**Kick-off: balance tricycle for children with weak trunk control**

Therapists and parents ask us for a pedal-free tricycle. The child sits astride, held at the trunk, pushes along with both feet and steers with a handlebar. Users are about two to five years old, up to 1 m tall and 20 kg. We plan 400 a year.

**Fit**
- Saddle top adjustable from 330 to 450 mm above the floor. Seat height, tilt and reach change with one hexagon key, so that a child can't alter them.
- Top of the grips no higher than 530 mm at the lowest setting, with at least 80 mm of adjustment, without tools.
- The seat steadies hips and chest and stops the pelvis sliding forward.
- A carer can limit the steering to 35° or less each way for beginners, and open it to 60° or more.

**Use**
- Playroom floors and wet paths; no punctures.
- Carries the heaviest child with a factor of 1.5 against yield.
- Stays upright on a 15° side slope with the seat fully up.
- Parking brake, worked by hand with at most 60 N. Once set, it locks within 50 mm of rolling and holds a seated child on a 10° ramp.
- Carers press a foot on the rear, between the wheels, to tip the front over kerbs. That step takes 750 N.
- It takes our optional push rod, which needs a 22 mm bore and has a 6 mm spring button. Its handle is 900 mm above the floor and is pushed with 50 N.

**Limits**
- Passes a 750 mm doorway; no longer than 1,050 mm, for car boots.
- At most 12 kg, since carers lift it.

**Money**
- Factory cost of €600 at most, and €40,000 for all tooling.

Processes and suppliers are open. Please come back with a layout, the load cases, and a plain verdict on each point above, including any that you miss.

---

**Forces and room**

1. **Load cases.** A 20 kg child is 200 N, so I design for 300 N, acting 296 mm ahead of the rear axle with the seat low. The seat's upright meets the frame 334 mm ahead, and on a 700 mm wheelbase the frame bends there with 300 × 404 / 700 × 334 = 57.8 Nm. I add 750 N on the step, 100 N on a grip, 100 N sideways on a chest support and 200 N on the front of the seat.

2. **One wheel in front, two behind.** Two front wheels would need a steering linkage and would stand where the feet swing. With the seat up, child and tricycle balance about 475 mm above the floor and 265 mm ahead of the rear axle. With a 600 mm track the tipping line passes 171 mm to the side, so it tips at atan(171/475) = 20°. A 400 mm track would tip at 14° and fail. Over the hub caps the width is 667 mm.

**A frame low enough to sit over**

3. **An S-bent main tube, 28 × 2 mm.** A straight tube from the head to the rear axle would pass the seat at 239 mm above the floor; the bent one passes at 130 mm, and the saddle comes down with it. Plain stress is 57,800 Nmm / 992 mm³ = 58 MPa.

4. **Mild steel S235.** Aluminium at equal sizes would save about 1.2 kg on the main and cross tubes. The 12 kg limit doesn't need that, and steel welds without heat treatment, which serves the cost aim.

5. **Seat height against grip on the post.** A bought 25.4 mm post slides in an 82 mm seat tube. Its bore runs on to 2 mm past the main tube's axis, which gains 16 mm of insertion but notches the main tube. With two diameters held, the post rises 33 mm. A 110 mm tube would let it rise 61 mm, but would keep the lowest saddle at 358 mm, too high for the smallest children. So the tube is short, and four posts, 33 mm apart in length, cover the range. The shortest is fitted; the others come in the box. On the longest, 100 N on a chest support makes 100 × 400 / 798 = 50 MPa; the mark hole at the tube's mouth triples that.

**Holding a trunk**

6. **Shell, strap and foam.** A 5 mm polypropylene shell gives hip sides and chest wings. Injection moulding would need a large steel tool for 400 a year; vacuum forming needs one simple form, so the tooling budget decides. Polypropylene alone is too soft for the pommel, so a 50 × 4 mm steel strap runs inside from the pommel up the back. At the front tab's edge it sees 200 N × 65 mm / 133 mm³ = 98 MPa. A moulded foam liner under stretch cloth forms saddle, pommel and side pads.

**Steering with two ranges**

7. **One screw changes the range.** The screw's tip stands in a curved slot of a plate on the fork and stops it at 30° each way. Backed out six turns, it clears the plate, and two pegs stop against the screw's lug at 62°. At 75° a low bar could touch the pommel.

8. **Plain bushes and a cam collar.** The fork turns slowly under a light load, so flanged plastic bushes replace ball races. A bicycle quick release squeezes the slit steerer onto the stem. It grips only as well as its thumb nut is set, so a 6 mm ball lock pin also goes through steerer and stem, whose holes are 20 mm apart. With the bar fully up, 100 N on a grip makes 100 × 166 / 464 = 36 MPa in the stem, and about three times that at a hole's edge. A circlip keeps the fork in when the collar is open.

**Parking without force**

9. **Rods into perforated discs.** A shoe on the tyre would have to press hard all the time it is parked, and would dent the foam. Instead, springs push an 8 mm rod toward each rear wheel's disc. A rod that meets a land waits for the next of 18 holes: 20° of wheel, or 44 mm of rolling. Twelve holes would need 65 mm. If one rod holds 30 kg on 10°, it carries 51 × 125 / 42 = 152 N, and the guide beside the wheel keeps it to 51 MPa.

10. **One lever for both.** Its plate has two spiral windows that draw the rods in by 8 mm, over a crest and into notches. Each spring pushes with about 30 N drawn in and 18 N out.

**Wheels and step**

11. **Three equal wheel centres.** That makes 1,200 a year from one mould, in glass-filled nylon, with solid polyurethane foam tyres, 250 × 50 mm. Only the rear ones carry discs.

12. **A 2.5 mm aluminium footboard** lies on the cross tube, with brackets in front and a rail behind, so that a foot doesn't prise its four rivets.

**Making**
- Main tube, fork legs, stem, handlebar: mandrel bent, with radii over two diameters.
- Straight tubes: sawn, coped and slit; bores reamed after welding.
- Brackets, discs, lever, stop plate: laser cut, so no dies.
- Footboard: punched, with embossed tread bars.
- Bosses, spacers, pins: turned.
- Wheel centres and caps: injection moulded; tyres foamed onto the rims.
- Frame, fork and bar: TIG welded and powder coated, with fits masked.
- Bought: 6001 bearings, bushes, quick release, lock pin, seat collar, four seat posts with one set of clamp jaws, grips, plugs, fasteners.

**Assembly**
1. Weld, ream and coat the frame and fork.
2. Press in the bushes; fit limiter screw, fork, circlip, collar, handlebar and lock pin.
3. Slide the brake rods in from the sides, through guides, springs and washers, before the wheels block them; add pins and lever.
4. Rivet the footboard; fit the wheels and caps.
5. Fit post, rails and shell with its strap, then the padding.

**Check against the brief**
Four changes asked for below, to the main tube, the footboard, the lock pin and the brake lever's washer, aren't in the model that follows yet; all hold up its release.
- Child's load: to be tested. I estimate 190 MPa at the post's notch, or 215 with the tricycle's own weight, against 235. With the seat up and back, the load acts 258 mm ahead and makes 300 × 442 / 700 × 334 = 63.3 Nm, so 215 becomes about 233: the main tube needs a thicker wall first.
- Saddle 330 to 450 mm: met with the four posts. The fitted one starts at about 330 mm where the child sits; the longest ends at 330 + (3 × 33 + 33) × cos 10° = 460 mm.
- Seat set with one key: met, 5 mm for collar and clamp. To reach the clamp's bolt, the carer first raises the post by 30 mm. The same key changes the post.
- Grips: met, about 498 (limit 530) to 591 mm, so 93 mm of adjustment (80 asked), in six settings, without tools. A child could draw the lock pin and swallow it, so a short steel cable must tie it to the stem.
- Trunk support: fit on children and the pommel's hold on the pelvis to be tested. Nothing holds the chest in front; if children slump, a belt must be added.
- Steering: met, 30° (limit 35°) and 62° (at least 60°). At 62° the grip's axis passes the pommel about 67 mm from the middle; less 15 mm of grip and 32 mm of pommel, that leaves 20 mm. To be tried at all settings of seat and bar.
- Punctures: met, solid tyres. Marks on playroom floors, and grip and rust on wet paths, are to be tested.
- Side slope: 20° worked out; to be tested.
- Brake: locking distance met, 44 + 0.6 × 125 / 42 = 46 mm of 50 with play. The lever's force (estimate 35 N) and the tyres' hold on the ramp are to be tested.
- Step: strength to be tested. Tipping by foot alone is **missed** with the heaviest child: 750 N at the rear edge makes 52 Nm, and the child alone holds the front down with 59 Nm. The carer must also press down on the push rod. The footboard and its rail, with new room for the brake lever, must reach back 160 mm, so that the foot presses at 140 mm: 105 Nm, against 300 × 0.265 = 80 Nm for child and tricycle, and 200 × 0.038 = 8 Nm more with the seat low and forward. What carries the rail past the brake rods, and where the lever then swings, has to be worked out.
- Push rod: bore (25 − 2 × 1.5 = 22 mm) and button (6.5 mm hole) met. A handle at 900 mm needs a rod reaching 771 / sin 42° = 1,152 mm from the main tube; yours is to be checked. The socket sees 63 MPa; its weld is to be tested.
- Doorway and boot: met, 667 of 750 mm and 950 of 1,050 mm, or 985 mm with the longer footboard.
- Mass: estimate 9 to 10 kg; to be weighed.
- Cost and tooling: not costed; quotes must settle both before release, with the moulds for caps, tyres and liner. Steel, laser-cut plates, bicycle parts, one wheel mould and the formed shell help to keep both low.

Weak spots that stay open: an adult sitting on the seat could bend the strap (estimate: from 740 N), and you must say if it has to bear one; and the brake pivot has only 1.25 mm of wall round its screw, whose preload on it has to be worked out.

One other could throw the child. The brake lever may not stay put in mid-swing, and could drop the rods into turning discs: a weaker wave washer on its pivot must let the springs always swing it to the locked end from there, to be tested.

design.py (build123d, millimetres) builds the pieces and their assembly, and ends with product, the parts list, where each made piece names the folder of its shop programs. Its other words: bodies: what moves as one, the first standing still; joins: how the copies of a body hold; joints: a tree, each at 0 in the pose drawn; after: joints that move first; holds_by: the pair that keeps a setting, or hand, or load; stops: copies that meet at the end of a range; followers: pushed along until they touch; rolls: how it runs on the floor; springs: their two ends; order: each copy with the way it comes from, and how far; show: about six seconds of the product at work; set: formed after fitting; comes_out: pulls right out; along: threaded on before the wire is fixed; seat: steadied by a rider; carries: the load of its use; yearly: how many are made in a year; spec: the ratings, loads, sizes and flows of such a product; tolerances: datums, sizes and fits that matter, by piece. Part 1 of 2:

FILE: design.py
"""Pedal-free walking tricycle with a padded trunk seat. It faces -x; the rear axle lies at x = 0."""
import math
from functools import cache

from build123d import *


def sin(a): return math.sin(math.radians(a))
def cos(a): return math.cos(math.radians(a))
def tan(a): return math.tan(math.radians(a))
def polar(r, a): return r * cos(a), r * sin(a)


# Layout
WHEEL_R, WHEELBASE, HALF_TRACK = 125, 700, 300
RAKE, SEAT_LEAN, SOCKET_RISE, MAIN_SLOPE = 21, 10, 42, 1
STEERED, NARROW_LOCK, WIDE_LOCK, NOSE_DROP = 25, 30, 62, 0.9  # the nose settles as the steered wheel leans
VENT_D, MARK_D = 5, 3  # a mark shows when stem or post is drawn out too far
CLEAR, REAM_STOCK = {5: 5.5, 6: 6.6, 8: 8.5, 10: 10.5}, 0.25  # clearance holes for metric screws

# Frame tubes as (diameter, wall)
MAIN, CROSS, HEAD, SEAT_TUBE, SOCKET = (28, 2), (30, 2.5), (32, 2), (30, 2.25), (25, 1.5)
MAIN_R, NECK_AT, KNEE, ANKLE_X, MAIN_DROP = 95, 227, (-571, 175), -499, 0.5  # x and height above the axles
MAIN_PATH = [(NECK_AT * sin(RAKE) - WHEELBASE, NECK_AT * cos(RAKE) - NOSE_DROP), KNEE, (ANKLE_X, -ANKLE_X * tan(MAIN_SLOPE) - MAIN_DROP), (0, -MAIN_DROP)]
CROSS_HALF, SEAT_TUBE_X, SEAT_TUBE_L, SOCKET_X, SOCKET_L = 262, -334, 82, -279, 73
SLIT_W, SLIT_L = 3, 28
BUTTON_HOLE, BUTTON_AT = 6.5, SOCKET_L - 20  # takes the spring button of the optional push rod

# Steering; heights run up the steering axis from the front axle
LEG, STEERER, STEM, BAR = (22.2, 1.5), (25, 1.4), (22, 1.5), (22.2, 1.5)  # 22.2 bicycle handlebar
LEG_Y, LEG_R, LEG_FOOT, CROWN_AT, STEERER_FOOT = 54, 47, -22, 150, 138
LEG_PATH = [(LEG_Y, LEG_FOOT), (LEG_Y, CROWN_AT), (0, CROWN_AT)]
BUSH_L, BUSH_FLANGE_D, BUSH_FLANGE_T, STEERER_FIT = 21.5, 35, 1.5, 0.05
PLATE_TOP, PLATE_T, PLATE_R, HEAD_L = 171, 3, 18.5, 106.5
HEAD_FOOT = PLATE_TOP + BUSH_FLANGE_T
CLIP_T, CLIP_GROOVE_D, CLIP_GROOVE_W = 1.2, 23.9, 1.3  # circlip DIN 471 25 x 1.2: it keeps the fork in while the collar is open
CLIP_AT = HEAD_FOOT + HEAD_L + BUSH_FLANGE_T + 0.3
LOCK_ROOM, LOCK_PIN_D, LOCK_PIN_L, LOCK_HOLE, LOCK_STEP = 20, 6, 37, 6.1, 20  # a ball lock pin holds the stem if the collar slips
COLLAR_AT = CLIP_AT + CLIP_GROOVE_W + LOCK_ROOM
LOCK_AT = COLLAR_AT - LOCK_ROOM / 2
STEM_FOOT, STEM_KNEE, STEM_R, BAR_AT, BAR_REACH = 170, 360, 66, 392, 30
STEM_MARK = STEM_FOOT + 2.5 * STEM[0]
STEM_PATH = [(0, STEM_FOOT), (0, STEM_KNEE), (-0.9 * BAR_REACH, BAR_AT - 0.1 * (BAR_AT - STEM_KNEE))]  # ends short of the bar's axis: blunt lips
BAR_HALF, BAR_MIDDLE, BAR_SWEEP, BAR_DROOP, BAR_R, GRIP_D, GRIP_FROM = 168, 58, 20, 6, 60, 31, 38
BAR_END = ((BAR_HALF - BAR_MIDDLE) * tan(BAR_SWEEP), BAR_HALF)
BAR_PATH = [(BAR_END[0], -BAR_HALF), (0, -BAR_MIDDLE), (0, BAR_MIDDLE), BAR_END]

# Steering limiter: the screw's tip in a slot or, with the screw backed out, pegs against its lug
LIMITER_AT, LIMITER_D, LIMITER_L, LIMITER_TIP, LIMITER_TURNS, LUG_W, LUG_T = 26, 6, 18, PLATE_TOP - PLATE_T - 1, 6, 16, 6
LUG_FOOT, FAN_R, FAN_ANGLE, PEG_D, PEG_L, PEG_AT = HEAD_FOOT + 1, 34, 48, 6, 10, 22
PEG_ANGLE = WIDE_LOCK + math.degrees(math.asin((LUG_W + PEG_D) / 2 / PEG_AT))
PEGS = [polar(PEG_AT, s * PEG_ANGLE) for s in (-1, 1)]

# Bicycle collars: bore, height, distance of the screw from the tube's axis
STEM_COLLAR, SEAT_COLLAR = (STEERER[0], 14, 28), (SEAT_TUBE[0], 12, 27)
COLLAR_WALL, COLLAR_EARS, THUMB_D, THUMB_L = 5, 20, 13, 9  # thumb nut
STEERER_TOP = COLLAR_AT + STEM_COLLAR[1]
CAM_R, CAM_THROW, PAST_CENTRE, LEVER_OPEN, BARREL_D, BARREL_L, BARREL_HOLE = 9, 1, 15, 120, 10, 12, 10.04
LEVER_T, LEVER_R, LEVER_TOUCH, LEVER_TIP, LEVER_SLOT, DIMPLE_D = 6, 80, -80, -53, 5.5, 7
LEVER_Y = COLLAR_EARS / 2 + 1 + CAM_R + CAM_THROW * cos(PAST_CENTRE) - 0.04  # the thumb nut is run up until the lever shuts with 60 N
LEVER_CENTRE = Vector(STEM_COLLAR[2], LEVER_Y) - Vector(polar(LEVER_R - LEVER_T / 2 - STEERER[0] / 2 - COLLAR_WALL, LEVER_TOUCH))
TIP_X = LEVER_CENTRE.X + LEVER_R * cos(LEVER_TIP) - 2
SLOT_FLOOR = Rot(0, 0, LEVER_OPEN + 20) * Pos(-1, 0)
DIMPLE = Plane(LEVER_CENTRE + polar(LEVER_R + LEVER_T / 2, LEVER_TIP - 3), z_dir=polar(-1, LEVER_TIP - 3))

# Wheels; half sections as (radius, distance from the middle plane)
TYRE_R, RIM_R, SPOKES = 25, 86, 6
AXLE_D, BEARING_D, BEARING_W, BEARING_AT, PRESS = 12, 28, 8, 13, 0.08  # sealed bearing 6001
HUB_HALF, SEAT_R = 30, (BEARING_D - PRESS) / 2
BEARING_FACE, HUB_DRAFT, LEAD_IN = BEARING_AT + BEARING_W, 1, 0.2
SHOULDER_AT = BEARING_AT - 0.1  # the axle clamps the spacer, not the balls
MOUTH_R = SEAT_R + LEAD_IN + (HUB_HALF - BEARING_FACE - LEAD_IN) * tan(HUB_DRAFT)
HUB = [(12.8, 0), (17.2, 0), (16.9, HUB_HALF), (MOUTH_R, HUB_HALF), (SEAT_R + LEAD_IN, BEARING_FACE + LEAD_IN),
       (SEAT_R, BEARING_FACE), (SEAT_R, SHOULDER_AT), (13, SHOULDER_AT)]
RIM_FACE = [(69.5, 0), (70, 6), (75, 6.5), (75.5, 13), (80, 13.5), (80.5, 21.5), (RIM_R, 21)]
HALF_WELL = [(RIM_R, 18.5), (83.5, 18), (83, 10.5), (78.5, 10), (78, 3.5), (73, 3)]
RIM_WELL = HALF_WELL + [(r, -z) for r, z in HALF_WELL[::-1]]
SPACER_D, SPACER_BORE, SLEEVE_L, SLEEVE_END, AXLE_WASHER_T = 16, 12.2, 26, 66, 2  # inner spacers and washers
FRONT_SPACER_L = SLEEVE_END - SLEEVE_L - BEARING_FACE
SPIGOT_L, SPIGOT_PRESS, SPIGOT_LEAD = BEARING_W + 3, 0.01, 0.4  # a front spacer's spigot, m5 in the 6001's bore
AXLE_HALF, AXLE_THREAD, AXLE_THREAD_L, SLEEVE_HOLE = 76, 10, 11.5, SPACER_D + 0.2
FRONT_BORE = AXLE_THREAD + 0.2
BOSS_D, BOSS_L, BOSS_NOSE, BOSS_COLLAR, BOSS_PLAIN = 24.8, 40, 13, 4, 12
CAP_D, CAP_H, CAP_SKIRT, CAP_WALL = 34, 3.5, 6, 2
BARB, BARB_AT, CAP_GROOVE_W = 0.6, 3.5, 3  # the cap snaps into a groove of the hub

# Parking brake: springs push the rods into the discs, the cam draws them back
DISC_R, DISC_T, DISC_AT, DISC_ARMS, DISC_SCREW_R, HOLE_R, HOLES, HOLE_D = 53, 2.5, 24, 3, 77, 42, 18, 9
ROD_D, ROD_FROM, ROD_TRAVEL, ROD_CLEAR, PIN_D, PIN_L, PIN_AT = 8, 8, 8, 3, 4, 16, 13.5
PIN_FIT, PIN_HOLE, PIN_PRESS, PIN_LEAD, PIN_HEAD_D, PIN_HEAD_T, ROLLER_D, ROLLER_L = 0.05, 3.5, 0.025, 0.3, 6, 1.5, 8, 4  # the pin is pressed in oiled, H7/s7; the roller is a sintered bush 4 x 8 x 4
ROD_TIP, ROD_LEAD = HALF_TRACK - DISC_AT - DISC_T - ROD_CLEAR, 1
GUIDE_T, GUIDE_YS, BRIDGE_T, BRIDGE_FOOT, BRIDGE_HALF, WASHER_T, THRUST_T = 4, (44, 256), 3, 4.5, 12, 1.6, 0.5
SPRING_D, SPRING_WIRE, SPRING_COILS, SPRING_FREE, SPRING_L = 11.5, 1.2, 11, 50, 30
SPRING_FROM = GUIDE_YS[0] + GUIDE_T / 2
SPRING_PIN_AT = SPRING_FROM + SPRING_L + WASHER_T + PIN_D / 2
BRAKE_SWING, DETENT, DETENT_ANGLE = 90, 1.5, 15  # it swings about straight back, so a knock from behind drives it onto its stop
BRAKE_CAM_R, BRAKE_CAM_T, ARM_W, ARM_L, HANDLE_FROM, HANDLE_WALL = 28.5, 5, 16, 82, 33, 1.5
WAVE_ROOM = 0.9  # a wave washer takes up the scatter of the lever's plate, and is never pressed flat
PIVOT_D, PIVOT_BORE, PIVOT_L, PIVOT_HEAD_D, PIVOT_HEAD_T = 8, CLEAR[5], THRUST_T + BRAKE_CAM_T + WAVE_ROOM, 16, 2.5

# Footboard
BOARD_T, BOARD_HALF, BOARD_REAR, BOARD_NOSE, BOARD_SHOULDER = 2.5, 246, 70, -76, -25
NOTCH_X, NOTCH_R, RIVET_YS, RIVET_D, RIVET_HOLE, BOARD_HOLE = 62, 29, (-208, -89, 89, 208), 4.8, 5.1, 5.2
BRACKET_Y, BRACKET_REACH, BOARD_RAIL_X, BOARD_RAIL_H = 150, 50, HOLE_R + BRIDGE_HALF, 24
TREAD_CELL, TREAD_PITCH, TREAD_L, TREAD_W, TREAD_H = 45, 9, 34, 3.2, 0.8

# Seat post and rail clamp, from the barrel nut
POST, POST_FOOT, POST_TOP = (25.4, 2), -2, 93  # 25.4 bicycle seat post, cut to suit the child; this is the shortest of four, 33 apart
POST_MARK = 2 * POST[0]
CLAMP_X, CLAMP_Z, BED_R, POST_HEAD_W, BOLT_SEAT, SPOT_D, NUT_D, NUT_L = -295.86, 255.43, 28, 32, -33.5, 15, 14, 20
RAIL_D, GROOVE_D, RAIL_Y, RAIL_Z, RAIL_R, RAIL_AT = 7, 7.2, 22, -16, 16, 42  # 7 mm saddle rails, 44 apart
JAW_W, JAW_L, JAW_GAP, SEAT_TILT = 56, 30, 3, 8
TOOTH_PITCH, TOOTH_H, TOOTH_R, CLAMP_LIFT = 4, 1.2, 0.4, 1.25  # one turn of the bolt frees the teeth
BOLT_SLOT = (8 + 2 * BED_R * tan(SEAT_TILT), 9)
TAB_T, TAB_FROM, TAB_L, TAB_W, TAB_SCREW_AT, TAB_SCREW_Y = 3, 21, 29, 58, 28, 9

# Seat, from the lowest corner of its side view; outlines as (x, z, corner radius)
KEEL_Z, KEEL_SLOPE, KEEL_R, BACK_X, BACK_R, SEAT_HALF, FLARE, WALL_LEAN, BILGE_R, SEAT_DRAW = 12, 13, 85, 92, 80, 115, 12, -4, 74, 35
SHELL_T, BORDER_T, CLOTH_T, PAD_T, PAD_R, PAD_PROUD, BACK_PAD, COVER_HEM = 5, 0.5, 0.8, 10, 9, 4, 4, 14  # layers
BUCKET = [(-400, 400 * tan(KEEL_SLOPE), 0), (0, 0, KEEL_R), (BACK_X, BACK_X * tan(KEEL_SLOPE), BACK_R), (BACK_X, 170, 150), (126, 265, 100), (120, 360, 0), (-400, 360, 0)]
RIM = [(150, -20, 0), (150, 222, 0), (55, 254, 140), (-11, 253, 26), (-35, 213, 28), (20, 153, 22), (-74, 130, 26), (-77, 84, 55), (-42, 48, 16)]
SHELL_SIDE = RIM + [(-42, 23, 12), (-200, 23 + 158 * tan(KEEL_SLOPE), 0), (-200, -20, 0)]
PAD_SIDE = RIM + [(-42, -20, 0)]
BARE_SIDE = [(160, 200, 0), (47, 220, 25), (48, 128, 40), (-22, 102, 28), (-16, 60, 50), (4, 28, 30), (4, -30, 0), (160, -30, 0)]
TONGUE_L, TONGUE_R, TONGUE_ROOT, ROOT_R, TONGUE_CUT = 148, 58, -51, 11, 22
SPINE_T, SPINE_W, SPINE_NOSE, SPINE_NOSE_R, SPINE_TOP, SPINE_TOP_R = 4, 50, 130, 12, 140, 6  # a steel strap inside the shell, from the pommel to the small of the back
BACK_SCREWS, SUNK_D = [(y, z) for z in (98, 130) for y in (-15, 15)], 11.2  # the ISO 10642 seat screws lie flush under the padding
WINDOW_AT, WINDOW_L, WINDOW_W, WINDOW_R = 10 - SPINE_NOSE / 2, SPINE_NOSE + 24, TAB_W + 2, 18  # in the border, for the front tab and the spine
SADDLE_HALF, SADDLE_R, SADDLE_AT = 150, 76, (-10, 0, -11)
POMMEL_HALF, POMMEL_R, POMMEL_AT, POMMEL_BLEND = 32, 43, (-125, 0, 71), 18
PANEL_FROM, PANEL_HALF, PANEL_FOOT = -130, 27, 42

RAIL_END = Vector(RAIL_AT, -TAB_T).rotate(Axis.Z, KEEL_SLOPE) + (0, KEEL_Z - RAIL_Z)
RAIL_CORNER = RAIL_END.X + RAIL_END.Y * tan(KEEL_SLOPE)
RAIL_PATH = [(-RAIL_END.X, RAIL_END.Y), (-RAIL_CORNER, 0), (RAIL_CORNER, 0), (RAIL_END.X, RAIL_END.Y)]

# Places
UP, DOWN = (Align.CENTER, Align.CENTER, Align.MIN), (Align.CENTER, Align.CENTER, Align.MAX)
ALONG_Y, FLIP, ABOUT = Rot(-90, 0, 0), Rot(180, 0, 0), Rot(0, 0, 180)
FRONT, LEFT, RIGHT = Plane.YZ.rotated((0, 0, 180)), Plane.XZ, Plane.XZ.rotated((0, 0, 180))
SIDES = (ABOUT, Rot(0, 0, 0))  # left, right
REAR = Pos(0, 0, WHEEL_R)
HEADSTOCK = Pos(-WHEELBASE, 0, WHEEL_R - NOSE_DROP) * Rot(0, RAKE, 0)
FORK = HEADSTOCK * Rot(0, 0, STEERED)
HANDLEBAR = FORK * Pos(-BAR_REACH, 0, BAR_AT) * Rot(0, BAR_DROOP - RAKE, 0)
QUICK = FORK * Pos(-STEM_COLLAR[2], 0, COLLAR_AT + STEM_COLLAR[1] / 2)
SPINE = REAR * Pos(0, 0, -MAIN_DROP) * Rot(0, MAIN_SLOPE, 0)
PILLAR = SPINE * Pos(SEAT_TUBE_X, 0) * Rot(0, SEAT_LEAN - MAIN_SLOPE, 0)
POST_SEAT = REAR.inverse() * PILLAR
BRAKE = REAR * Pos(HOLE_R, 0, 0)
BRAKE_TOP = BRAKE * Pos(0, 0, BRIDGE_FOOT + BRIDGE_T)
BRAKE_CAM = BRAKE_TOP * Pos(0, 0, THRUST_T) * Rot(0, 0, -BRAKE_SWING / 2)
CLAMP = Pos(CLAMP_X, 0, CLAMP_Z)
SEAT = CLAMP * Pos(0, 0, KEEL_Z)
TONGUE = Rot(0, KEEL_SLOPE, 0)
TABS = [side * Rot(0, -KEEL_SLOPE, 0) for side in SIDES]
TAB_SCREWS = [tab * Pos(TAB_SCREW_AT, y, 0) for tab in TABS for y in (-TAB_SCREW_Y, TAB_SCREW_Y)]
BACK = Plane.YZ.offset(BACK_X).location
WHEELS = [FORK * Rot(0, -18, 0) * ALONG_Y, *[REAR * side * Pos(0, HALF_TRACK, 0) * Rot(90, 0, 0) for side in SIDES]]

# Copes: the mating tube's diameter and its axis, as z of a plane in the coped piece
MAIN_COPES = [(HEAD[0], Plane(Pos(MAIN_PATH[0][0], 0, MAIN_PATH[0][1]) * Rot(0, RAKE, 0))), (CROSS[0], Plane.XZ)]
SEAT_TUBE_COPE = (MAIN[0], Plane(Rot(0, 90 + MAIN_SLOPE - SEAT_LEAN, 0)))
SOCKET_COPE = (MAIN[0], Plane(Rot(0, SOCKET_RISE + MAIN_SLOPE, 0)))
LEG_COPE = (STEERER[0], Plane.XY.offset(CROWN_AT))
STEM_COPE = (BAR[0], Plane((-BAR_REACH, 0, BAR_AT), z_dir=(0, 1, 0)))


# Shapes that several pieces share

def tube(size, length, copes=()):
    d, wall = size
    with BuildPart() as part:
        Cylinder(d / 2, length, align=UP)
        Hole(d / 2 - wall)
        for mate, axis in copes:
            with Locations(axis):
                Cylinder(mate / 2, 100, mode=Mode.SUBTRACT)
    return part.part


def bent(size, corners, radius, plane=Plane.XZ, copes=()):
    d, wall = size
    with BuildPart() as part:
        with BuildLine(plane) as path:
            FilletPolyline(corners, radius=radius)
        with BuildSketch(Plane(path.line @ 0, z_dir=path.line % 0)):
            Circle(d / 2)
            if wall:
                Circle(d / 2 - wall, mode=Mode.SUBTRACT)
        sweep()
        for mate, axis in copes:
            with Locations(axis):
                Cylinder(mate / 2, 100, mode=Mode.SUBTRACT)
    return part.part


def slit(blank, top, side):
    with BuildPart() as part:
        add(blank)
        with BuildSketch(side), Locations((0, top)):
            SlotOverall(2 * SLIT_L, SLIT_W, rotation=90)
        extrude(amount=20, mode=Mode.SUBTRACT)
    return part.part


def pierced(blank, d, side, height):
    """A hole through one wall of a tube."""
    with BuildPart() as part:
        add(blank)
        with Locations(side * Pos(0, height)):
            Cylinder(d / 2, 20, align=UP, mode=Mode.SUBTRACT)
    return part.part


def turned(points):
    with BuildPart() as part:
        with BuildSketch(Plane.XZ):
            Polygon(*points, align=None)
        revolve(axis=Axis.Z)
    return part.part


def ring(d, bore, length):
    return tube((d, (d - bore) / 2), length)


def rounded(corners, grow=0):
    with BuildSketch() as outline:
        with BuildLine():
            Polyline([c[:2] for c in corners], close=True)
        make_face()
        for x, y, radius in corners:
            if radius:
                fillet(outline.vertices().sort_by_distance((x, y, 0))[0], radius)
        if grow:
            offset(amount=grow, kind=Kind.INTERSECTION)
    return outline.sketch


# Frame

def make_main_tube():
    """The seat post's bore runs on to its middle and drains through its underside."""
    r = SEAT_TUBE[0] / 2 - SEAT_TUBE[1]
    drill, end = r - REAM_STOCK / 2, POST_FOOT - 0.5
    with BuildPart() as part:
        add(bent(MAIN, MAIN_PATH, MAIN_R, copes=MAIN_COPES))
        with Locations(POST_SEAT):
            add(turned([(0, MAIN[0]), (r, MAIN[0]), (r, POST_FOOT), (drill, POST_FOOT), (drill, end), (0, end - drill / tan(59))]), mode=Mode.SUBTRACT)
            Cylinder(VENT_D / 2, MAIN[0], align=DOWN, mode=Mode.SUBTRACT)
    return part.part


def make_head_tube():
    return pierced(tube(HEAD, HEAD_L), VENT_D, Plane.YZ, NECK_AT - HEAD_FOOT)


def make_seat_tube():
    return slit(tube(SEAT_TUBE, SEAT_TUBE_L, [SEAT_TUBE_COPE]), SEAT_TUBE_L, LEFT)


def make_socket():
    return pierced(tube(SOCKET, SOCKET_L, [SOCKET_COPE]), BUTTON_HOLE, RIGHT, BUTTON_AT)


def make_cross_tube():
    with BuildPart() as part:
        add(ALONG_Y * Pos(0, 0, -CROSS_HALF) * tube(CROSS, 2 * CROSS_HALF))
        with Locations([(0, y) for y in RIVET_YS]):
            Cylinder(RIVET_HOLE / 2, CROSS[0], align=UP, mode=Mode.SUBTRACT)
    return part.part


def make_axle_boss():
    """Its nose, at z = 0, bears on the inner bearing ring."""
    nose, collar, shank, plain = SPACER_D / 2, CROSS[0] / 2, BOSS_D / 2, SPACER_BORE / 2
    back = BOSS_NOSE + BOSS_COLLAR
    return turned([(plain, 0), (nose, 0), (nose, BOSS_NOSE), (collar, BOSS_NOSE), (collar, back), (shank, back), (shank, BOSS_L - 1),
                   (shank - 1, BOSS_L), (AXLE_D / 2, BOSS_L), (AXLE_D / 2, BOSS_PLAIN), (plain, BOSS_PLAIN)])  # M12


def make_rod_guide():
    """Guides a brake rod and carries the board rail."""
    top = CROSS[0] / 2
    with BuildPart() as part:
        with BuildSketch():
            add(rounded([(-12, -6, 0), (-12, -26, 5), (12, -26, 15), (BOARD_RAIL_X, top - BOARD_RAIL_H, 0), (BOARD_RAIL_X, top, 0), (8, top, 0), (8, -6, 0)]))
            Circle(top + 0.05, mode=Mode.SUBTRACT)
            with Locations((HOLE_R, 0)):
                Circle(ROD_D / 2 + 0.3, mode=Mode.SUBTRACT)
        extrude(amount=GUIDE_T)
    return part.part


def make_board_rail():
    """Carries the footboard's rear; the brake lever swings in its notch, and lies on it when trodden on."""
    top, floor = CROSS[0] / 2, BRIDGE_FOOT + BRIDGE_T
    end, notch = GUIDE_YS[1] + 1.5 * GUIDE_T, BRAKE_CAM_R + 4
    half = [(end, top - BOARD_RAIL_H, 3), (end, top, 3), (notch, top, 1), (notch, floor, 3)]
    with BuildPart() as part:
        extrude(rounded(half + [(-x, y, r) for x, y, r in half[::-1]]), GUIDE_T, dir=(0, 0, 1))
    return part.part

def make_board_bracket():
    """Carries the footboard's front, so that a foot doesn't prise the rivets."""
    top = CROSS[0] / 2
    with BuildPart() as part:
        with BuildSketch():
            add(rounded([(-BRACKET_REACH, top, 2), (-BRACKET_REACH, top - 6, 3), (-8, -12, 0), (-8, top, 0)]))
            Circle(top + 0.05, mode=Mode.SUBTRACT)
        extrude(amount=GUIDE_T)
    return part.part


def make_brake_bridge():
    """Its slots keep the rods from turning and end their travel."""
    inner, outer, end = PIN_AT - DETENT - 0.5, PIN_AT + ROD_TRAVEL, GUIDE_YS[0] - GUIDE_T / 2
    with BuildPart() as part:
        with BuildSketch():
            Rectangle(2 * BRIDGE_HALF, 2 * end)
            Circle(CLEAR[5] / 2, mode=Mode.SUBTRACT)
            with PolarLocations((inner + outer) / 2, 2, 90):
                SlotOverall(outer - inner + PIN_D, PIN_D + 0.6, mode=Mode.SUBTRACT)
        extrude(amount=BRIDGE_T)
    return part.part


def make_limiter_lug():
    with BuildPart() as part:
        with BuildSketch():
            SlotCenterToCenter(2 * LIMITER_AT, LUG_W)
            split(bisect_by=Plane.YZ)
            Circle(HEAD[0] / 2, mode=Mode.SUBTRACT)
            with Locations((LIMITER_AT, 0)):
                Circle(LIMITER_D / 2, mode=Mode.SUBTRACT)  # M6
        extrude(amount=LUG_T)
    return part.part

def board_outline():
    with BuildSketch() as outline:
        with BuildLine():
            front = ThreePointArc((BOARD_SHOULDER, -BOARD_HALF), (BOARD_NOSE, 0), (BOARD_SHOULDER, BOARD_HALF))
            Polyline(front @ 1, (BOARD_REAR, BOARD_HALF), (BOARD_REAR, -BOARD_HALF), front @ 0)
        make_face()
        fillet(outline.vertices().group_by(Axis.X)[0], 40)
        fillet(outline.vertices().group_by(Axis.X)[-1], 15)
        with Locations((NOTCH_X, 0)):
            Circle(NOTCH_R, mode=Mode.SUBTRACT)
        fillet(outline.vertices().filter_by_position(Axis.Y, -NOTCH_R, NOTCH_R), 5)
    return outline.face()


def tread_bars():
    """Squares of five bars, laid crosswise in turn, where the board has room for them."""
    outline = board_outline()
    squares = [Rot(0, 0, 45) * Pos(i * TREAD_CELL, j * TREAD_CELL) * Rot(0, 0, (i + j) % 2 * 90) for i in range(-5, 6) for j in range(-5, 6)]
    bars = [square * Pos(0, k * TREAD_PITCH) for square in squares for k in range(-2, 3)]

    def has_room(bar):
        line = bar * Edge.make_line(((TREAD_W - TREAD_L) / 2, 0), ((TREAD_L - TREAD_W) / 2, 0))
        return (outline.is_inside(bar.position) and line.distance_to(outline.outer_wire()) > 3 * BOARD_T
                and all(line.distance_to((0, y, 0)) > 4 * BOARD_T for y in RIVET_YS))
    return [bar for bar in bars if has_room(bar)]


def make_footboard():
    with BuildPart() as bar:
        with BuildSketch():
            SlotOverall(TREAD_L + 2 * TREAD_H, TREAD_W + 2 * TREAD_H)
        extrude(amount=TREAD_H, taper=45)
    with BuildPart() as part:
        with BuildSketch():
            add(board_outline())
            with Locations([(0, y) for y in RIVET_YS]):
                Circle(BOARD_HOLE / 2, mode=Mode.SUBTRACT)
        extrude(amount=BOARD_T)
        with Locations(tread_bars()):
            add(Pos(0, 0, BOARD_T) * bar.part)
            add(bar.part, mode=Mode.SUBTRACT)
    return part.part


# Fork and handlebar

def make_fork_leg():
    with BuildPart() as part:
        add(bent(LEG, LEG_PATH, LEG_R, Plane.YZ, [LEG_COPE]))
        with Locations(Plane.XZ * Pos(0, 0, -LEG_Y)):
            Cylinder(SLEEVE_HOLE / 2, 2 * LEG[0], mode=Mode.SUBTRACT)
    return part.part


def make_steerer():
    length = STEERER_TOP - STEERER_FOOT
    with BuildPart() as part:
        add(ring(STEERER[0] - STEERER_FIT, STEERER[0] - 2 * STEERER[1], length))
        with Locations((0, 0, CLIP_AT - STEERER_FOOT)):
            add(ring(HEAD[0], CLIP_GROOVE_D, CLIP_GROOVE_W), mode=Mode.SUBTRACT)
        with Locations(Pos(0, 0, LOCK_AT - STEERER_FOOT) * ALONG_Y):
            Cylinder(LOCK_HOLE / 2, 2 * STEERER[0], mode=Mode.SUBTRACT)
    return slit(part.part, length, FRONT)


def make_stop_plate():
    play = 0.5
    end = NARROW_LOCK - math.degrees(play / LIMITER_AT)
    with BuildPart() as part:
        with BuildSketch() as outline:
            with BuildLine():
                fan = CenterArc((0, 0), FAN_R, -FAN_ANGLE, 2 * FAN_ANGLE)
                Polyline(fan @ 1, (0, 0), fan @ 0)
            make_face()
            fillet(outline.vertices().group_by(Axis.X)[-1], 4)
            Circle(PLATE_R)
            for x, y in PEGS:
                SlotCenterPoint((x / 2, y / 2), (x, y), PEG_D + 2 * PLATE_T)
            Circle(STEERER[0] / 2 + 0.1, mode=Mode.SUBTRACT)
            with Locations(PEGS):
                Circle(PEG_D / 2 + 0.05, mode=Mode.SUBTRACT)
            with BuildLine(mode=Mode.PRIVATE):
                slot = CenterArc((0, 0), LIMITER_AT, -end, 2 * end)
            SlotArc(slot, LIMITER_D + 2 * play, mode=Mode.SUBTRACT)
        extrude(amount=PLATE_T)
    return part.part


def make_stop_peg():
    with BuildPart() as part:
        Cylinder(PEG_D / 2, PEG_L, align=UP)
    return part.part


def make_stem():
    """Each pair of holes takes the lock pin at one height of the bar."""
    with BuildPart() as part:
        add(pierced(bent(STEM, STEM_PATH, STEM_R, copes=[STEM_COPE]), MARK_D, Plane.YZ, STEM_MARK))
        with Locations([Pos(0, 0, LOCK_AT - k * LOCK_STEP) * ALONG_Y for k in range(-1, 5)]):
            Cylinder(LOCK_HOLE / 2, 2 * STEM[0], mode=Mode.SUBTRACT)
    return part.part


def make_handlebar():
    return bent(BAR, BAR_PATH, BAR_R, Plane.XY)


def collar_outline(bore, screw_at):
    with BuildSketch() as outline:
        with Locations((-screw_at / 2 - 4, 0)):
            RectangleRounded(screw_at + 8, COLLAR_EARS, 3)
        Circle(bore / 2 + COLLAR_WALL)
        fillet(outline.vertices().filter_by_position(Axis.X, -screw_at, -1), 7)
    return outline.sketch


def collar(bore, height, screw_at, near_hole, far_hole):
    with BuildPart() as part:
        extrude(collar_outline(bore, screw_at), height / 2, both=True)
        Hole(bore / 2)
        with Locations((-screw_at, 0)):
            Box(2 * screw_at, SLIT_W, height, mode=Mode.SUBTRACT)
        for hole, turn in ((near_hole, 90), (far_hole, -90)):
            with Locations(Pos(-screw_at, 0) * Rot(turn, 0, 0)):
                Cylinder(hole / 2, COLLAR_EARS, align=UP, mode=Mode.SUBTRACT)
    return part.part


def lever_outline():
    with BuildSketch() as outline:
        with BuildLine(mode=Mode.PRIVATE):
            spine = CenterArc(LEVER_CENTRE, LEVER_R, -103, 103 + LEVER_TIP + 3)
        SlotArc(spine, LEVER_T)
        with Locations(polar(CAM_THROW, 90 + PAST_CENTRE)):
            Circle(CAM_R)
        fillet(outline.vertices().filter_by_position(Axis.X, 0, 2 * CAM_R), 5.5)
    return outline.sketch


def make_cam_lever():
    """Shut, it lies against the collar with its cam past dead centre."""
    height = STEM_COLLAR[1]
    with BuildPart() as part:
        extrude(lever_outline(), height / 2, both=True)
        Hole(BARREL_HOLE / 2)
        with Locations(SLOT_FLOOR * Pos(CAM_R, 0)):
            Box(2 * CAM_R, 4 * CAM_R, LEVER_SLOT, mode=Mode.SUBTRACT)  # room for the stud
        with BuildSketch(Plane.XZ), Locations((TIP_X, 0)):
            Rectangle(height, height, align=(Align.MIN, Align.CENTER))
            Circle(height / 2, mode=Mode.SUBTRACT)
        extrude(amount=-30, mode=Mode.SUBTRACT)
        with Locations(DIMPLE):
            Cone(DIMPLE_D / 2, 0, DIMPLE_D / 2 / tan(59), align=UP, mode=Mode.SUBTRACT)
    return part.part


# Wheels

def make_wheel_centre():
    """The brake disc is screwed to the three bosses on its +z side."""
    with BuildPart() as spoke:
        for x, height in ((15, 21), (82, 18)):
            with BuildSketch(Plane.YZ.offset(x)):
                Polygon((-2, 0), (2, 0), (1.5, height), (-1.5, height), align=None)
        loft()
        with Locations((44, 0)):
            Box(58, 13, 1.5, align=UP)
    with BuildPart() as part:
        add(turned(RIM_FACE + [(RIM_R, 0)]))
        add(turned(HUB))
        with PolarLocations(0, SPOKES):
            add(spoke.part)
        mirror(about=Plane.XY)
        with Locations((0, 0, 4)), PolarLocations(DISC_SCREW_R, DISC_ARMS):
            Cone(4.6, 4.2, DISC_AT - 4, align=UP)
        add(turned(RIM_WELL), mode=Mode.SUBTRACT)
        with Locations((0, 0, DISC_AT)), PolarLocations(DISC_SCREW_R, DISC_ARMS):
            Hole(3.4 / 2, 11.5)
        with Locations(FLIP * Pos(0, 0, HUB_HALF - BARB_AT - CAP_GROOVE_W)):
            Cylinder(MOUTH_R + BARB, CAP_GROOVE_W, align=UP, mode=Mode.SUBTRACT)
    return part.part


def make_tyre():
    """Foamed onto the wheel centre; it keys into the rim's well."""
    with BuildPart() as part:
        with BuildSketch(Plane.XZ):
            with Locations((WHEEL_R - TYRE_R, 0)):
                Circle(TYRE_R)
                with Locations([polar(TYRE_R - 0.6, a) for a in (-104, 104)]):
                    Circle(1.2)  # sidewall ribs
            Rectangle(2 * RIM_R, 4 * TYRE_R, mode=Mode.SUBTRACT)
            Polygon(*RIM_WELL, align=None)
        revolve(axis=Axis.Z)
    return part.part


def make_hub_spacer():
    return ring(SPACER_D, SPACER_BORE, 2 * BEARING_AT)


def make_front_spacer():
    """Pressed through its bearing, it stays in the loose wheel and centres the hub spacer; its shoulder lies at z = 0."""
    bore, spigot, body = FRONT_BORE / 2, (AXLE_D + SPIGOT_PRESS) / 2, SPACER_D / 2
    return turned([(bore, -SPIGOT_L), (spigot - SPIGOT_LEAD, -SPIGOT_L), (spigot, SPIGOT_LEAD - SPIGOT_L), (spigot, 0),
                   (body, 0), (body, FRONT_SPACER_L), (bore, FRONT_SPACER_L)])


def make_fork_sleeve():
    return ring(SPACER_D, CLEAR[AXLE_THREAD], SLEEVE_L)


def make_axle_washer():
    return ring(SPACER_D, SPACER_BORE, AXLE_WASHER_T)


def make_front_axle():
    with BuildPart() as part:
        Cylinder(AXLE_THREAD / 2, 2 * AXLE_HALF)  # M10
        chamfer(part.edges().filter_by(GeomType.CIRCLE), 1)
    return part.part


def make_hub_cap():
    outer = MOUTH_R - BARB_AT * tan(HUB_DRAFT)
    inner, crest = outer - 0.7 * CAP_WALL, outer + BARB
    return turned([(0, CAP_H), (CAP_D / 2 - 2.5, CAP_H - 0.4), (CAP_D / 2 - 0.1, CAP_H - 1.6), (CAP_D / 2, 0), (outer, 0),
                   (outer, -BARB_AT), (crest, -BARB_AT - BARB / 2), (outer - 0.4, -CAP_SKIRT), (inner + 0.2, -CAP_SKIRT),
                   (inner, CAP_H - 2.2), (0, CAP_H - CAP_WALL)])


# Parking brake

def make_brake_disc():
    with BuildPart() as part:
        with BuildSketch() as outline:
            Circle(DISC_R)
            with PolarLocations(DISC_SCREW_R / 2, DISC_ARMS):
                SlotCenterToCenter(DISC_SCREW_R, 13)
            fillet([v for v in outline.vertices() if abs(v.center().length - DISC_R) < 0.01 and v.Y], 26)
            Circle(35 / 2, mode=Mode.SUBTRACT)
            with PolarLocations(HOLE_R, HOLES):
                Circle(HOLE_D / 2, mode=Mode.SUBTRACT)
            with PolarLocations(DISC_SCREW_R, DISC_ARMS):
                Circle(4.5 / 2, mode=Mode.SUBTRACT)
            with BuildLine(mode=Mode.PRIVATE):
                slot = CenterArc((0, 0), 27, -16, 32)
            with PolarLocations(0, SPOKES):
                SlotArc(slot, 4, mode=Mode.SUBTRACT)
        extrude(amount=DISC_T)
    return part.part


def make_brake_rod():
    with BuildPart() as part:
        with BuildSketch(Plane.XZ.offset(-ROD_FROM)):
            Circle(ROD_D / 2)
        extrude(amount=ROD_FROM - ROD_TIP)
        chamfer(part.edges().filter_by(GeomType.CIRCLE), ROD_LEAD)
        with Locations((0, PIN_AT)):
            Hole(PIN_HOLE / 2)
        with Locations((0, SPRING_PIN_AT)):
            Hole(PIN_D / 2)
    return part.part


def make_cam_pin():
    """Its shoulder sits on the rod; its journal slides in the bridge and carries the roller."""
    spigot, journal, head, top = (PIN_HOLE + PIN_PRESS) / 2, (PIN_D - PIN_FIT) / 2, PIN_HEAD_D / 2, PIN_L + PIN_HEAD_T
    return turned([(0, 0), (spigot - PIN_LEAD, 0), (spigot, PIN_LEAD), (spigot, ROD_D), (journal, ROD_D), (journal, PIN_L), (head, PIN_L), (head, top), (0, top)])


def make_brake_spring():
    return tube((SPRING_D, SPRING_WIRE), SPRING_L)


def make_brake_lever():
    """A spiral window draws each roller in, over a crest and into a notch."""
    play = 0.1
    off, on, rest = 90 + BRAKE_SWING / 2, 90 - BRAKE_SWING / 2, PIN_AT - play
    crest, floor = off - DETENT_ANGLE, rest - DETENT - 0.5
    with BuildSketch() as window:
        with BuildLine():
            ramp = ThreePointArc(polar(rest - DETENT, crest), polar(rest + 0.33 * ROD_TRAVEL, (crest + on) / 2), polar(rest + ROD_TRAVEL, on))
            inside = CenterArc((0, 0), floor, on, BRAKE_SWING)
            Line(ramp @ 1, inside @ 0)
            Polyline(inside @ 1, polar(rest, off), ramp @ 0)
        make_face()
        offset(amount=ROLLER_D / 2 + play)
    with BuildPart() as part:
        with BuildSketch() as outline:
            Circle(BRAKE_CAM_R)
            Rectangle(ARM_L, ARM_W, align=(Align.MIN, Align.CENTER))
            fillet(outline.vertices().filter_by_position(Axis.Y, 1, ARM_W) + outline.vertices().filter_by_position(Axis.Y, -ARM_W, -1), 3)
            Polygon((ARM_L - 16, -ARM_W / 2 - 0.5), (ARM_L - 12, -ARM_W / 2), (ARM_L - 12, ARM_W / 2), (ARM_L - 16, ARM_W / 2 + 0.5), align=None)  # barbs for the handle
            Circle(PIVOT_D / 2 + 0.15, mode=Mode.SUBTRACT)
            with PolarLocations(0, 2):
                add(window.sketch, mode=Mode.SUBTRACT)
        extrude(amount=BRAKE_CAM_T)
    return part.part


def make_brake_handle():
    """A soft sleeve, 3% under the lever's arm; its mouth lies at z = 0."""
    depth = ARM_L - HANDLE_FROM
    with BuildPart() as part:
        with BuildSketch():
            RectangleRounded(BRAKE_CAM_T + 2 * HANDLE_WALL, ARM_W + 2 * HANDLE_WALL, 2)
        extrude(amount=depth + HANDLE_WALL)
        fillet(part.edges().group_by(Axis.Z)[-1], HANDLE_WALL)
        Box(0.97 * BRAKE_CAM_T, 0.97 * ARM_W, depth, align=UP, mode=Mode.SUBTRACT)
    return part.part


def make_brake_pivot():
    top = PIVOT_L + PIVOT_HEAD_T
    return turned([(PIVOT_BORE / 2, 0), (PIVOT_D / 2, 0), (PIVOT_D / 2, PIVOT_L), (PIVOT_HEAD_D / 2, PIVOT_L), (PIVOT_HEAD_D / 2, top), (PIVOT_BORE / 2, top)])


# Seat post and rail clamp

def make_seat_post():
    return pierced(tube(POST, POST_TOP - POST_FOOT), MARK_D, LEFT, POST_MARK)


def teeth(first, last):
    """The corners of the tilt serration, between two angles from straight down."""
    return [(*polar(BED_R + TOOTH_H / 2 * (1 if a % TOOTH_PITCH else -1), a - 90), TOOTH_R) for a in range(first, last + 1, TOOTH_PITCH // 2)]


def post_head_outline():
    end = CLAMP.inverse() * PILLAR * Pos(0, 0, POST_TOP)
    front, rear = [(end * Pos(x, 0)).position for x in (-POST[0] / 2 - 2.5, POST[0] / 2 + 1.5)]
    return rounded([(front.X, front.Z, 1), (rear.X, rear.Z, 0), (13, rear.Z, 4), (19, -23, 1), *teeth(-40, 36)[::-1], (-31, -21, 4)])


def make_post_head():
    """The cradle's teeth sit in those of its bed."""
    with BuildPart() as part:
        extrude(Plane.XZ * post_head_outline(), POST_HEAD_W / 2, both=True)
        Hole(CLEAR[8] / 2)
        with Locations(Pos(0, 0, BOLT_SEAT) * FLIP):
            Cylinder(SPOT_D / 2, 10, align=UP, mode=Mode.SUBTRACT)
    return part.part


def cradle_outline():
    bed, top = teeth(-32, 32), RAIL_Z - JAW_GAP / 2
    return rounded([*bed, (bed[-1][0], top, TOOTH_R), (bed[0][0], top, TOOTH_R)])


def top_jaw_outline():
    half = [(JAW_L / 2, RAIL_Z + JAW_GAP / 2, 0), (20, 1, 1.5), (8, -3.5, 12)]
    return rounded(half + [(-x, z, r) for x, z, r in half[::-1]])


def jaw(outline, facing):
    with BuildPart() as part:
        extrude(Plane.XZ * outline, JAW_W / 2, both=True)
        with Locations([(0, y, RAIL_Z + facing * (GROOVE_D - RAIL_D) / 2) for y in (-RAIL_Y, RAIL_Y)]):
            Cylinder(GROOVE_D / 2, 2 * JAW_L, rotation=(0, 90, 0), mode=Mode.SUBTRACT)
        with BuildSketch():
            SlotOverall(*BOLT_SLOT)
        extrude(amount=-BED_R - TOOTH_H, mode=Mode.SUBTRACT)
    return part.part


def make_cradle():
    return jaw(cradle_outline(), 1)


def make_top_jaw():
    with BuildPart() as part:
        add(jaw(top_jaw_outline(), -1))
        Cylinder(NUT_D / 2, JAW_W, rotation=(90, 0, 0), mode=Mode.SUBTRACT)
    return part.part


def make_rail():
    return bent((RAIL_D, 0), RAIL_PATH, RAIL_R)

def make_seat_tab():
    with BuildPart() as part:
        with BuildSketch():
            with Locations((TAB_FROM + TAB_L / 2, 0)):
                RectangleRounded(TAB_L, TAB_W, 3)
            with Locations((TAB_SCREW_AT, -TAB_SCREW_Y), (TAB_SCREW_AT, TAB_SCREW_Y)):
                Circle(CLEAR[5] / 2, mode=Mode.SUBTRACT)
        extrude(amount=TAB_T)
    return part.part


# Seat

@cache
def bucket(inset):
    """All that lies within the shell's outer face, set in by inset."""
    with BuildPart() as part:
        extrude(Plane.XZ * rounded(BUCKET, -inset), 2 * SEAT_HALF, both=True)
        for side in (-1, 1):
            split(bisect_by=Plane((0, side * SEAT_HALF, 0), z_dir=(tan(FLARE), side, -tan(WALL_LEAN))).offset(-inset), keep=Keep.BOTTOM)
        mouth = part.faces().sort_by(Axis.X)[0].edges() + part.faces().sort_by(Axis.Z)[-1].edges()
        fillet([e for e in part.edges() if abs(e.center().Y) > 1 and e not in mouth], BILGE_R - inset)
    return part.part


def tongue_scrap(grow=0):
    """What is cut from the floor, round the tongue that carries the pommel."""
    root = TONGUE_R / cos(FLARE) + (TONGUE_L - TONGUE_R + TONGUE_ROOT) * tan(FLARE)
    half = [(-2 * TONGUE_L, 2 * SEAT_HALF, 0), (TONGUE_ROOT, 2 * SEAT_HALF, 0), (TONGUE_ROOT, root, ROOT_R),
            (-TONGUE_L, root - (TONGUE_L + TONGUE_ROOT) * tan(FLARE), TONGUE_R - 1)]
    return rounded(half + [(x, -y, r) for x, y, r in half[::-1]], -grow)

@cache
def tub(grow):
    """The trimmed shell, larger all round by grow."""
    with BuildPart() as part:
        extrude(Plane.XZ * rounded(SHELL_SIDE, grow), 2 * SEAT_HALF, both=True)
        add(bucket(-grow), mode=Mode.INTERSECT)
        add(bucket(SHELL_T + grow), mode=Mode.SUBTRACT)
        extrude(TONGUE * tongue_scrap(grow), TONGUE_CUT, both=True, mode=Mode.SUBTRACT)
    return part.part


def make_shell():
    with BuildPart() as part:
        add(tub(0))
        with Locations(TAB_SCREWS + [BACK * Pos(at) for at in BACK_SCREWS]):
            Cylinder(CLEAR[5] / 2, 4 * SHELL_T, mode=Mode.SUBTRACT)
    return part.part


def along_spine(inset, grow):
    """What lies over the seat spine's outline, larger by grow, from outside the shell to inset."""
    with BuildPart() as part:
        with BuildSketch(TABS[0]), Locations((SPINE_NOSE + grow - BACK_X - SPINE_TOP, 0)):
            RectangleRounded(2 * (BACK_X + SPINE_TOP), SPINE_W + 2 * grow, SPINE_NOSE_R + grow)
        extrude(amount=2 * SPINE_TOP, both=True)
        split(bisect_by=Plane.XY.offset(SPINE_TOP + grow), keep=Keep.BOTTOM)
        fillet(part.faces().sort_by(Axis.Z)[-1].edges(), SPINE_TOP_R + grow)
        extrude(Plane.XZ * rounded(BUCKET, -inset), SPINE_W, both=True, mode=Mode.SUBTRACT)
    return part.part


def make_seat_spine():
    """Carries the pommel and the back; the seat screws clamp the shell between it and the tabs."""
    with BuildPart() as part:
        add(along_spine(SHELL_T + SPINE_T, 0))
        extrude(Plane.XZ * rounded(BUCKET, -SHELL_T), SPINE_W, both=True, mode=Mode.INTERSECT)
        with Locations(TAB_SCREWS), Locations((0, 0, SHELL_T + SPINE_T)):
            CounterSinkHole(CLEAR[5] / 2, SUNK_D / 2, 2 * SPINE_T, 90)
        with Locations(BACK), Locations(BACK_SCREWS):
            Cylinder(5 / 2, 6 * SHELL_T, mode=Mode.SUBTRACT)  # M5
    return part.part


def make_border():
    """The band of stretch cloth that is folded over the shell's rim and keeps the cover on."""
    with BuildPart() as part:
        add(tub(BORDER_T))
        add(tub(0), mode=Mode.SUBTRACT)
        extrude(Plane.XZ * rounded(BARE_SIDE), 2 * SEAT_HALF, both=True, mode=Mode.SUBTRACT)
        with BuildSketch(TONGUE), Locations((WINDOW_AT, 0)):
            RectangleRounded(WINDOW_L, WINDOW_W, WINDOW_R)
        extrude(amount=TONGUE_CUT, both=True, mode=Mode.SUBTRACT)
    return part.part


@cache
def padding(inset):
    """Walls with a rolled edge, saddle and pommel, set in by inset from the cover's face."""
    with BuildPart() as cushion:
        with BuildSketch(Plane.ZX):
            Ellipse(SADDLE_R - inset, SADDLE_HALF - inset)
            split(bisect_by=Plane.YZ)
        revolve(axis=Axis.X)
    with BuildPart() as pommel:
        Sphere(POMMEL_R - inset)
        scale(by=(1, 1, (POMMEL_HALF - inset) / (POMMEL_R - inset)))
    with BuildPart() as saddle:
        add(TONGUE * Pos(SADDLE_AT) * FLIP * cushion.part)
        add(Pos(POMMEL_AT) * Rot(0, -90, 0) * ALONG_Y * pommel.part)
        fillet(saddle.edges(Select.NEW), POMMEL_BLEND + inset)
    with BuildPart() as part:
        extrude(Plane.XZ * rounded(PAD_SIDE, PAD_PROUD - inset), 140, both=True)
        add(Pos(-BACK_PAD, 0) * bucket(SHELL_T + BORDER_T + PAD_T - inset), mode=Mode.SUBTRACT)
        fillet(part.edges(Select.NEW), PAD_R - inset)
        add(saddle.part)
    return part.part


@cache
def hollow(inset):
    """The room that shell, border and spine leave for the padding."""
    return bucket(SHELL_T + BORDER_T + inset) - along_spine(SHELL_T + SPINE_T + inset, 2 + inset)


@cache
def pad(inset):
    return padding(inset) & hollow(inset)


def make_liner():
    return pad(CLOTH_T)


def make_cover():
    """Open below, where the liner goes in."""
    with BuildPart() as part:
        add(pad(0))
        add(pad(CLOTH_T), mode=Mode.SUBTRACT)
        split(bisect_by=Plane.XY.offset(COVER_HEM))
    return part.part


def make_nose_panel():
    """The border's cloth, carried up the front of the pommel."""
    with BuildPart() as part:
        with Locations((PANEL_FROM, 0, PANEL_FOOT)):
            Box(100, 2 * PANEL_HALF, 100, align=(Align.MAX, Align.CENTER, Align.MIN))
        add(padding(-CLOTH_T), mode=Mode.INTERSECT)
        add(padding(0), mode=Mode.SUBTRACT)
    return part.part


# Bought parts

def make_screw(d, length, head_d, head_h, key, dome=0):
    with BuildPart() as part:
        Cylinder(head_d / 2, head_h, align=UP)
        fillet(part.edges().group_by(Axis.Z)[-1], dome or 0.5)
        Cylinder(d / 2, length, align=DOWN)
        with BuildSketch(Plane.XY.offset(head_h)):
            RegularPolygon(key / 2, 6, major_radius=False)
        extrude(amount=-head_h / 2, mode=Mode.SUBTRACT)
    return part.part


def make_sunk_screw(d, length, key):
    head_h = (SUNK_D - d) / 2
    with BuildPart() as part:
        add(turned([(0, 0), (SUNK_D / 2, 0), (d / 2, -head_h), (d / 2, -length), (0, -length)]))
        with BuildSketch():
            RegularPolygon(key / 2, 6, major_radius=False)
        extrude(amount=-0.6 * head_h, mode=Mode.SUBTRACT)
    return part.part


def make_hexagon(flats, height, crown_d=0, crown_h=0, thread=0, depth=0, shank=0):
    """A nut, plain or with a crown, or a bolt with its shank."""
    with BuildPart() as part:
        with BuildSketch():
            RegularPolygon(flats / 2, 6, major_radius=False)
        extrude(amount=height)
        if shank:
            Cylinder(thread / 2, shank, align=DOWN)
        if crown_d:
            Cylinder(crown_d / 2, crown_h, align=UP)
            fillet(part.edges().group_by(Axis.Z)[-1], min(crown_d / 2 - 0.3, crown_h - height - 0.5))
        if depth:
            Cylinder(thread / 2, depth, align=UP, mode=Mode.SUBTRACT)
    return part.part


def make_stud(d, length):
    return turned([(0, 0), (d / 2, 0), (d / 2, -length), (0, -length)])


def make_barrel_nut(d, length, thread):
    """Its slotted end lies at z = 0; the bolt comes along x."""
    with BuildPart() as part:
        Cylinder(d / 2, length, align=DOWN)
        chamfer(part.edges().filter_by(GeomType.CIRCLE), 0.5)
        with Locations((0, 0, -length / 2)):
            Cylinder(thread / 2, 2 * d, rotation=(0, 90, 0), mode=Mode.SUBTRACT)
        Box(2 * d, 1.5, 3, mode=Mode.SUBTRACT)
    return part.part


def make_rivet():
    """As set, its far end swollen inside the tube."""
    r, grip = RIVET_D / 2, BOARD_T + CROSS[1] + 0.25
    return turned([(0, 0.6), (1.5, 0.6), (1.5, 2), (3.2, 1.6), (5, 0.7), (5, 0), (r, 0), (r, -grip), (3.5, -grip - 0.4), (3.5, -grip - 2), (r, -10), (0, -10)])


def make_head_bush():
    bore, seat, foot = STEERER[0] / 2, HEAD[0] / 2 - HEAD[1], BUSH_FLANGE_T - BUSH_L
    return turned([(bore, foot), (seat - 0.7, foot), (seat, foot + 1.2), (seat, 0), (BUSH_FLANGE_D / 2, 0), (BUSH_FLANGE_D / 2, BUSH_FLANGE_T),
                   (bore + 0.45, BUSH_FLANGE_T), (bore, BUSH_FLANGE_T - 0.45)])


def make_grip():
    """Its bore is 3% under the bar."""
    return bent((GRIP_D, (GRIP_D - 0.97 * BAR[0]) / 2), [(0, GRIP_FROM), *BAR_PATH[2:]], BAR_R, Plane.XY)


def make_tube_plug(size, head, depth, skin):
    bore = size[0] - 2 * size[1]
    with BuildPart() as part:
        Cylinder(size[0] / 2, head, align=UP)
        fillet(part.edges().group_by(Axis.Z)[-1], 0.4 * head)
        add(FLIP * tube((bore - 2.4, skin), depth))
        with Locations([(0, 0, -depth * k / 4.6) for k in range(1, 5)]):
            add(ring(bore + PRESS, bore - 3, 0.9))  # ribs, as bent by the tube
    return part.part


def make_circlip():
    inner, lug, back, gap = CLIP_GROOVE_D / 2, 4.4, 3, 4.2
    with BuildPart() as part:
        with BuildSketch():
            with Locations((0, 0.2 * back)):
                Circle(inner + 0.8 * back)
            Rectangle(gap + 2 * lug, inner + lug, align=(Align.CENTER, Align.MAX))
            Circle(inner + lug, mode=Mode.INTERSECT)
            Circle(inner, mode=Mode.SUBTRACT)
            Rectangle(gap, 2 * inner, align=(Align.CENTER, Align.MAX), mode=Mode.SUBTRACT)
            with Locations([polar(inner + lug / 2, a - 90) for a in (-17, 17)]):
                Circle(1, mode=Mode.SUBTRACT)
        extrude(amount=CLIP_T)
    return part.part


def make_lock_pin():
    """Its shoulder lies at z = 0; it is drawn with its button pressed and its balls in."""
    r, end = LOCK_PIN_D / 2, -LOCK_PIN_L
    return turned([(0, end), (r - 0.7, end), (r, end + 1.5), (r, 0), (6, 0), (6, 12), (3, 12), (3, 16), (0, 16)])


def make_thumb_nut():
    with BuildPart() as part:
        add(ring(THUMB_D, 5, THUMB_L))
        with Locations((0, 0, 2)), PolarLocations(THUMB_D / 2 + 0.2, 18):
            Cylinder(0.7, THUMB_L, align=UP, mode=Mode.SUBTRACT)
    return part.part


def make_spring_pin():
    with BuildPart() as part:
        Cylinder(PIN_D / 2, PIN_L, align=DOWN)
        chamfer(part.edges().filter_by(GeomType.CIRCLE), 0.75, 0.4)
        Hole(PIN_D / 2 - 0.8)
        with Locations((0, -PIN_D / 2)):
            Box(0.48, PIN_D, PIN_L, align=DOWN, mode=Mode.SUBTRACT)
    return part.part


if __name__ == "__main__":
    boss, guide, leg, sleeve, bush, grip, plug = make_axle_boss(), make_rod_guide(), make_fork_leg(), make_fork_sleeve(), make_head_bush(), make_grip(), make_tube_plug(BAR, 3, 11, 1.2)
    centre, tyre, hub_spacer, front_spacer, axle_washer = make_wheel_centre(), make_tyre(), make_hub_spacer(), make_front_spacer(), make_axle_washer()
    disc, cap, rod, spring, rail, tab = make_brake_disc(), make_hub_cap(), make_brake_rod(), make_brake_spring(), make_rail(), make_seat_tab()
    inner_ring, outer_ring, pin = ring(17.1, AXLE_D, BEARING_W), ring(BEARING_D, 17.7, BEARING_W), make_spring_pin()
    bracket, peg, lock_nut = make_board_bracket(), make_stop_peg(), make_hexagon(8, 4.7, 7.5, 6.2, 5, 6.2)
    seat_screw, disc_screw, wide_washer, m8_washer = make_sunk_screw(5, 20, 3), make_screw(4.2, 13, 8, 3.1, 2.5, 2), ring(15, 5.3, 1), ring(16, 8.4, WASHER_T)
    rivet, axle_bolt, dome_nut = make_rivet(), make_hexagon(18, 7.5, thread=AXLE_D, shank=80), make_hexagon(16, 8, 15.2, 20, AXLE_THREAD, 12)
    fork_sides = [FORK * side * ALONG_Y for side in SIDES]
    bearings = [wheel * end * Pos(0, 0, BEARING_AT) for wheel in WHEELS for end in (FLIP, Pos())]
    bar_ends = [HANDLEBAR * end for end in (FLIP, Pos())]
    socket = SPINE * Pos(SOCKET_X, 0) * Rot(0, 90 - SOCKET_RISE - MAIN_SLOPE, 0)
    seat_collar = PILLAR * Pos(0, 0, SEAT_TUBE_L - SEAT_COLLAR[1] / 2)
    cam_pin, roller, back_screw = make_cam_pin(), ring(ROLLER_D, PIN_D, ROLLER_L), make_screw(5, 10, 9.5, 2.75, 3, 2.4)
    assembly = Compound(children=[
        REAR * make_main_tube(),  # Main tube-1
        REAR * make_cross_tube(),  # Cross tube-1
        HEADSTOCK * Pos(0, 0, HEAD_FOOT) * make_head_tube(),  # Head tube-1
        HEADSTOCK * Pos(0, 0, LUG_FOOT) * make_limiter_lug(),  # Limiter lug-1
        PILLAR * make_seat_tube(),  # Seat tube-1
        socket * make_socket(),  # Push rod socket-1
        socket * Pos(0, 0, SOCKET_L) * make_tube_plug(SOCKET, 4, 13, 1.6),  # Socket plug-1
        *[wheel * Pos(0, 0, BEARING_FACE) * boss for wheel in WHEELS[1:]],  # Axle boss
        *[REAR * Plane.XZ.offset(s * y - GUIDE_T / 2).location * guide for y in GUIDE_YS for s in (1, -1)],  # Rod guide
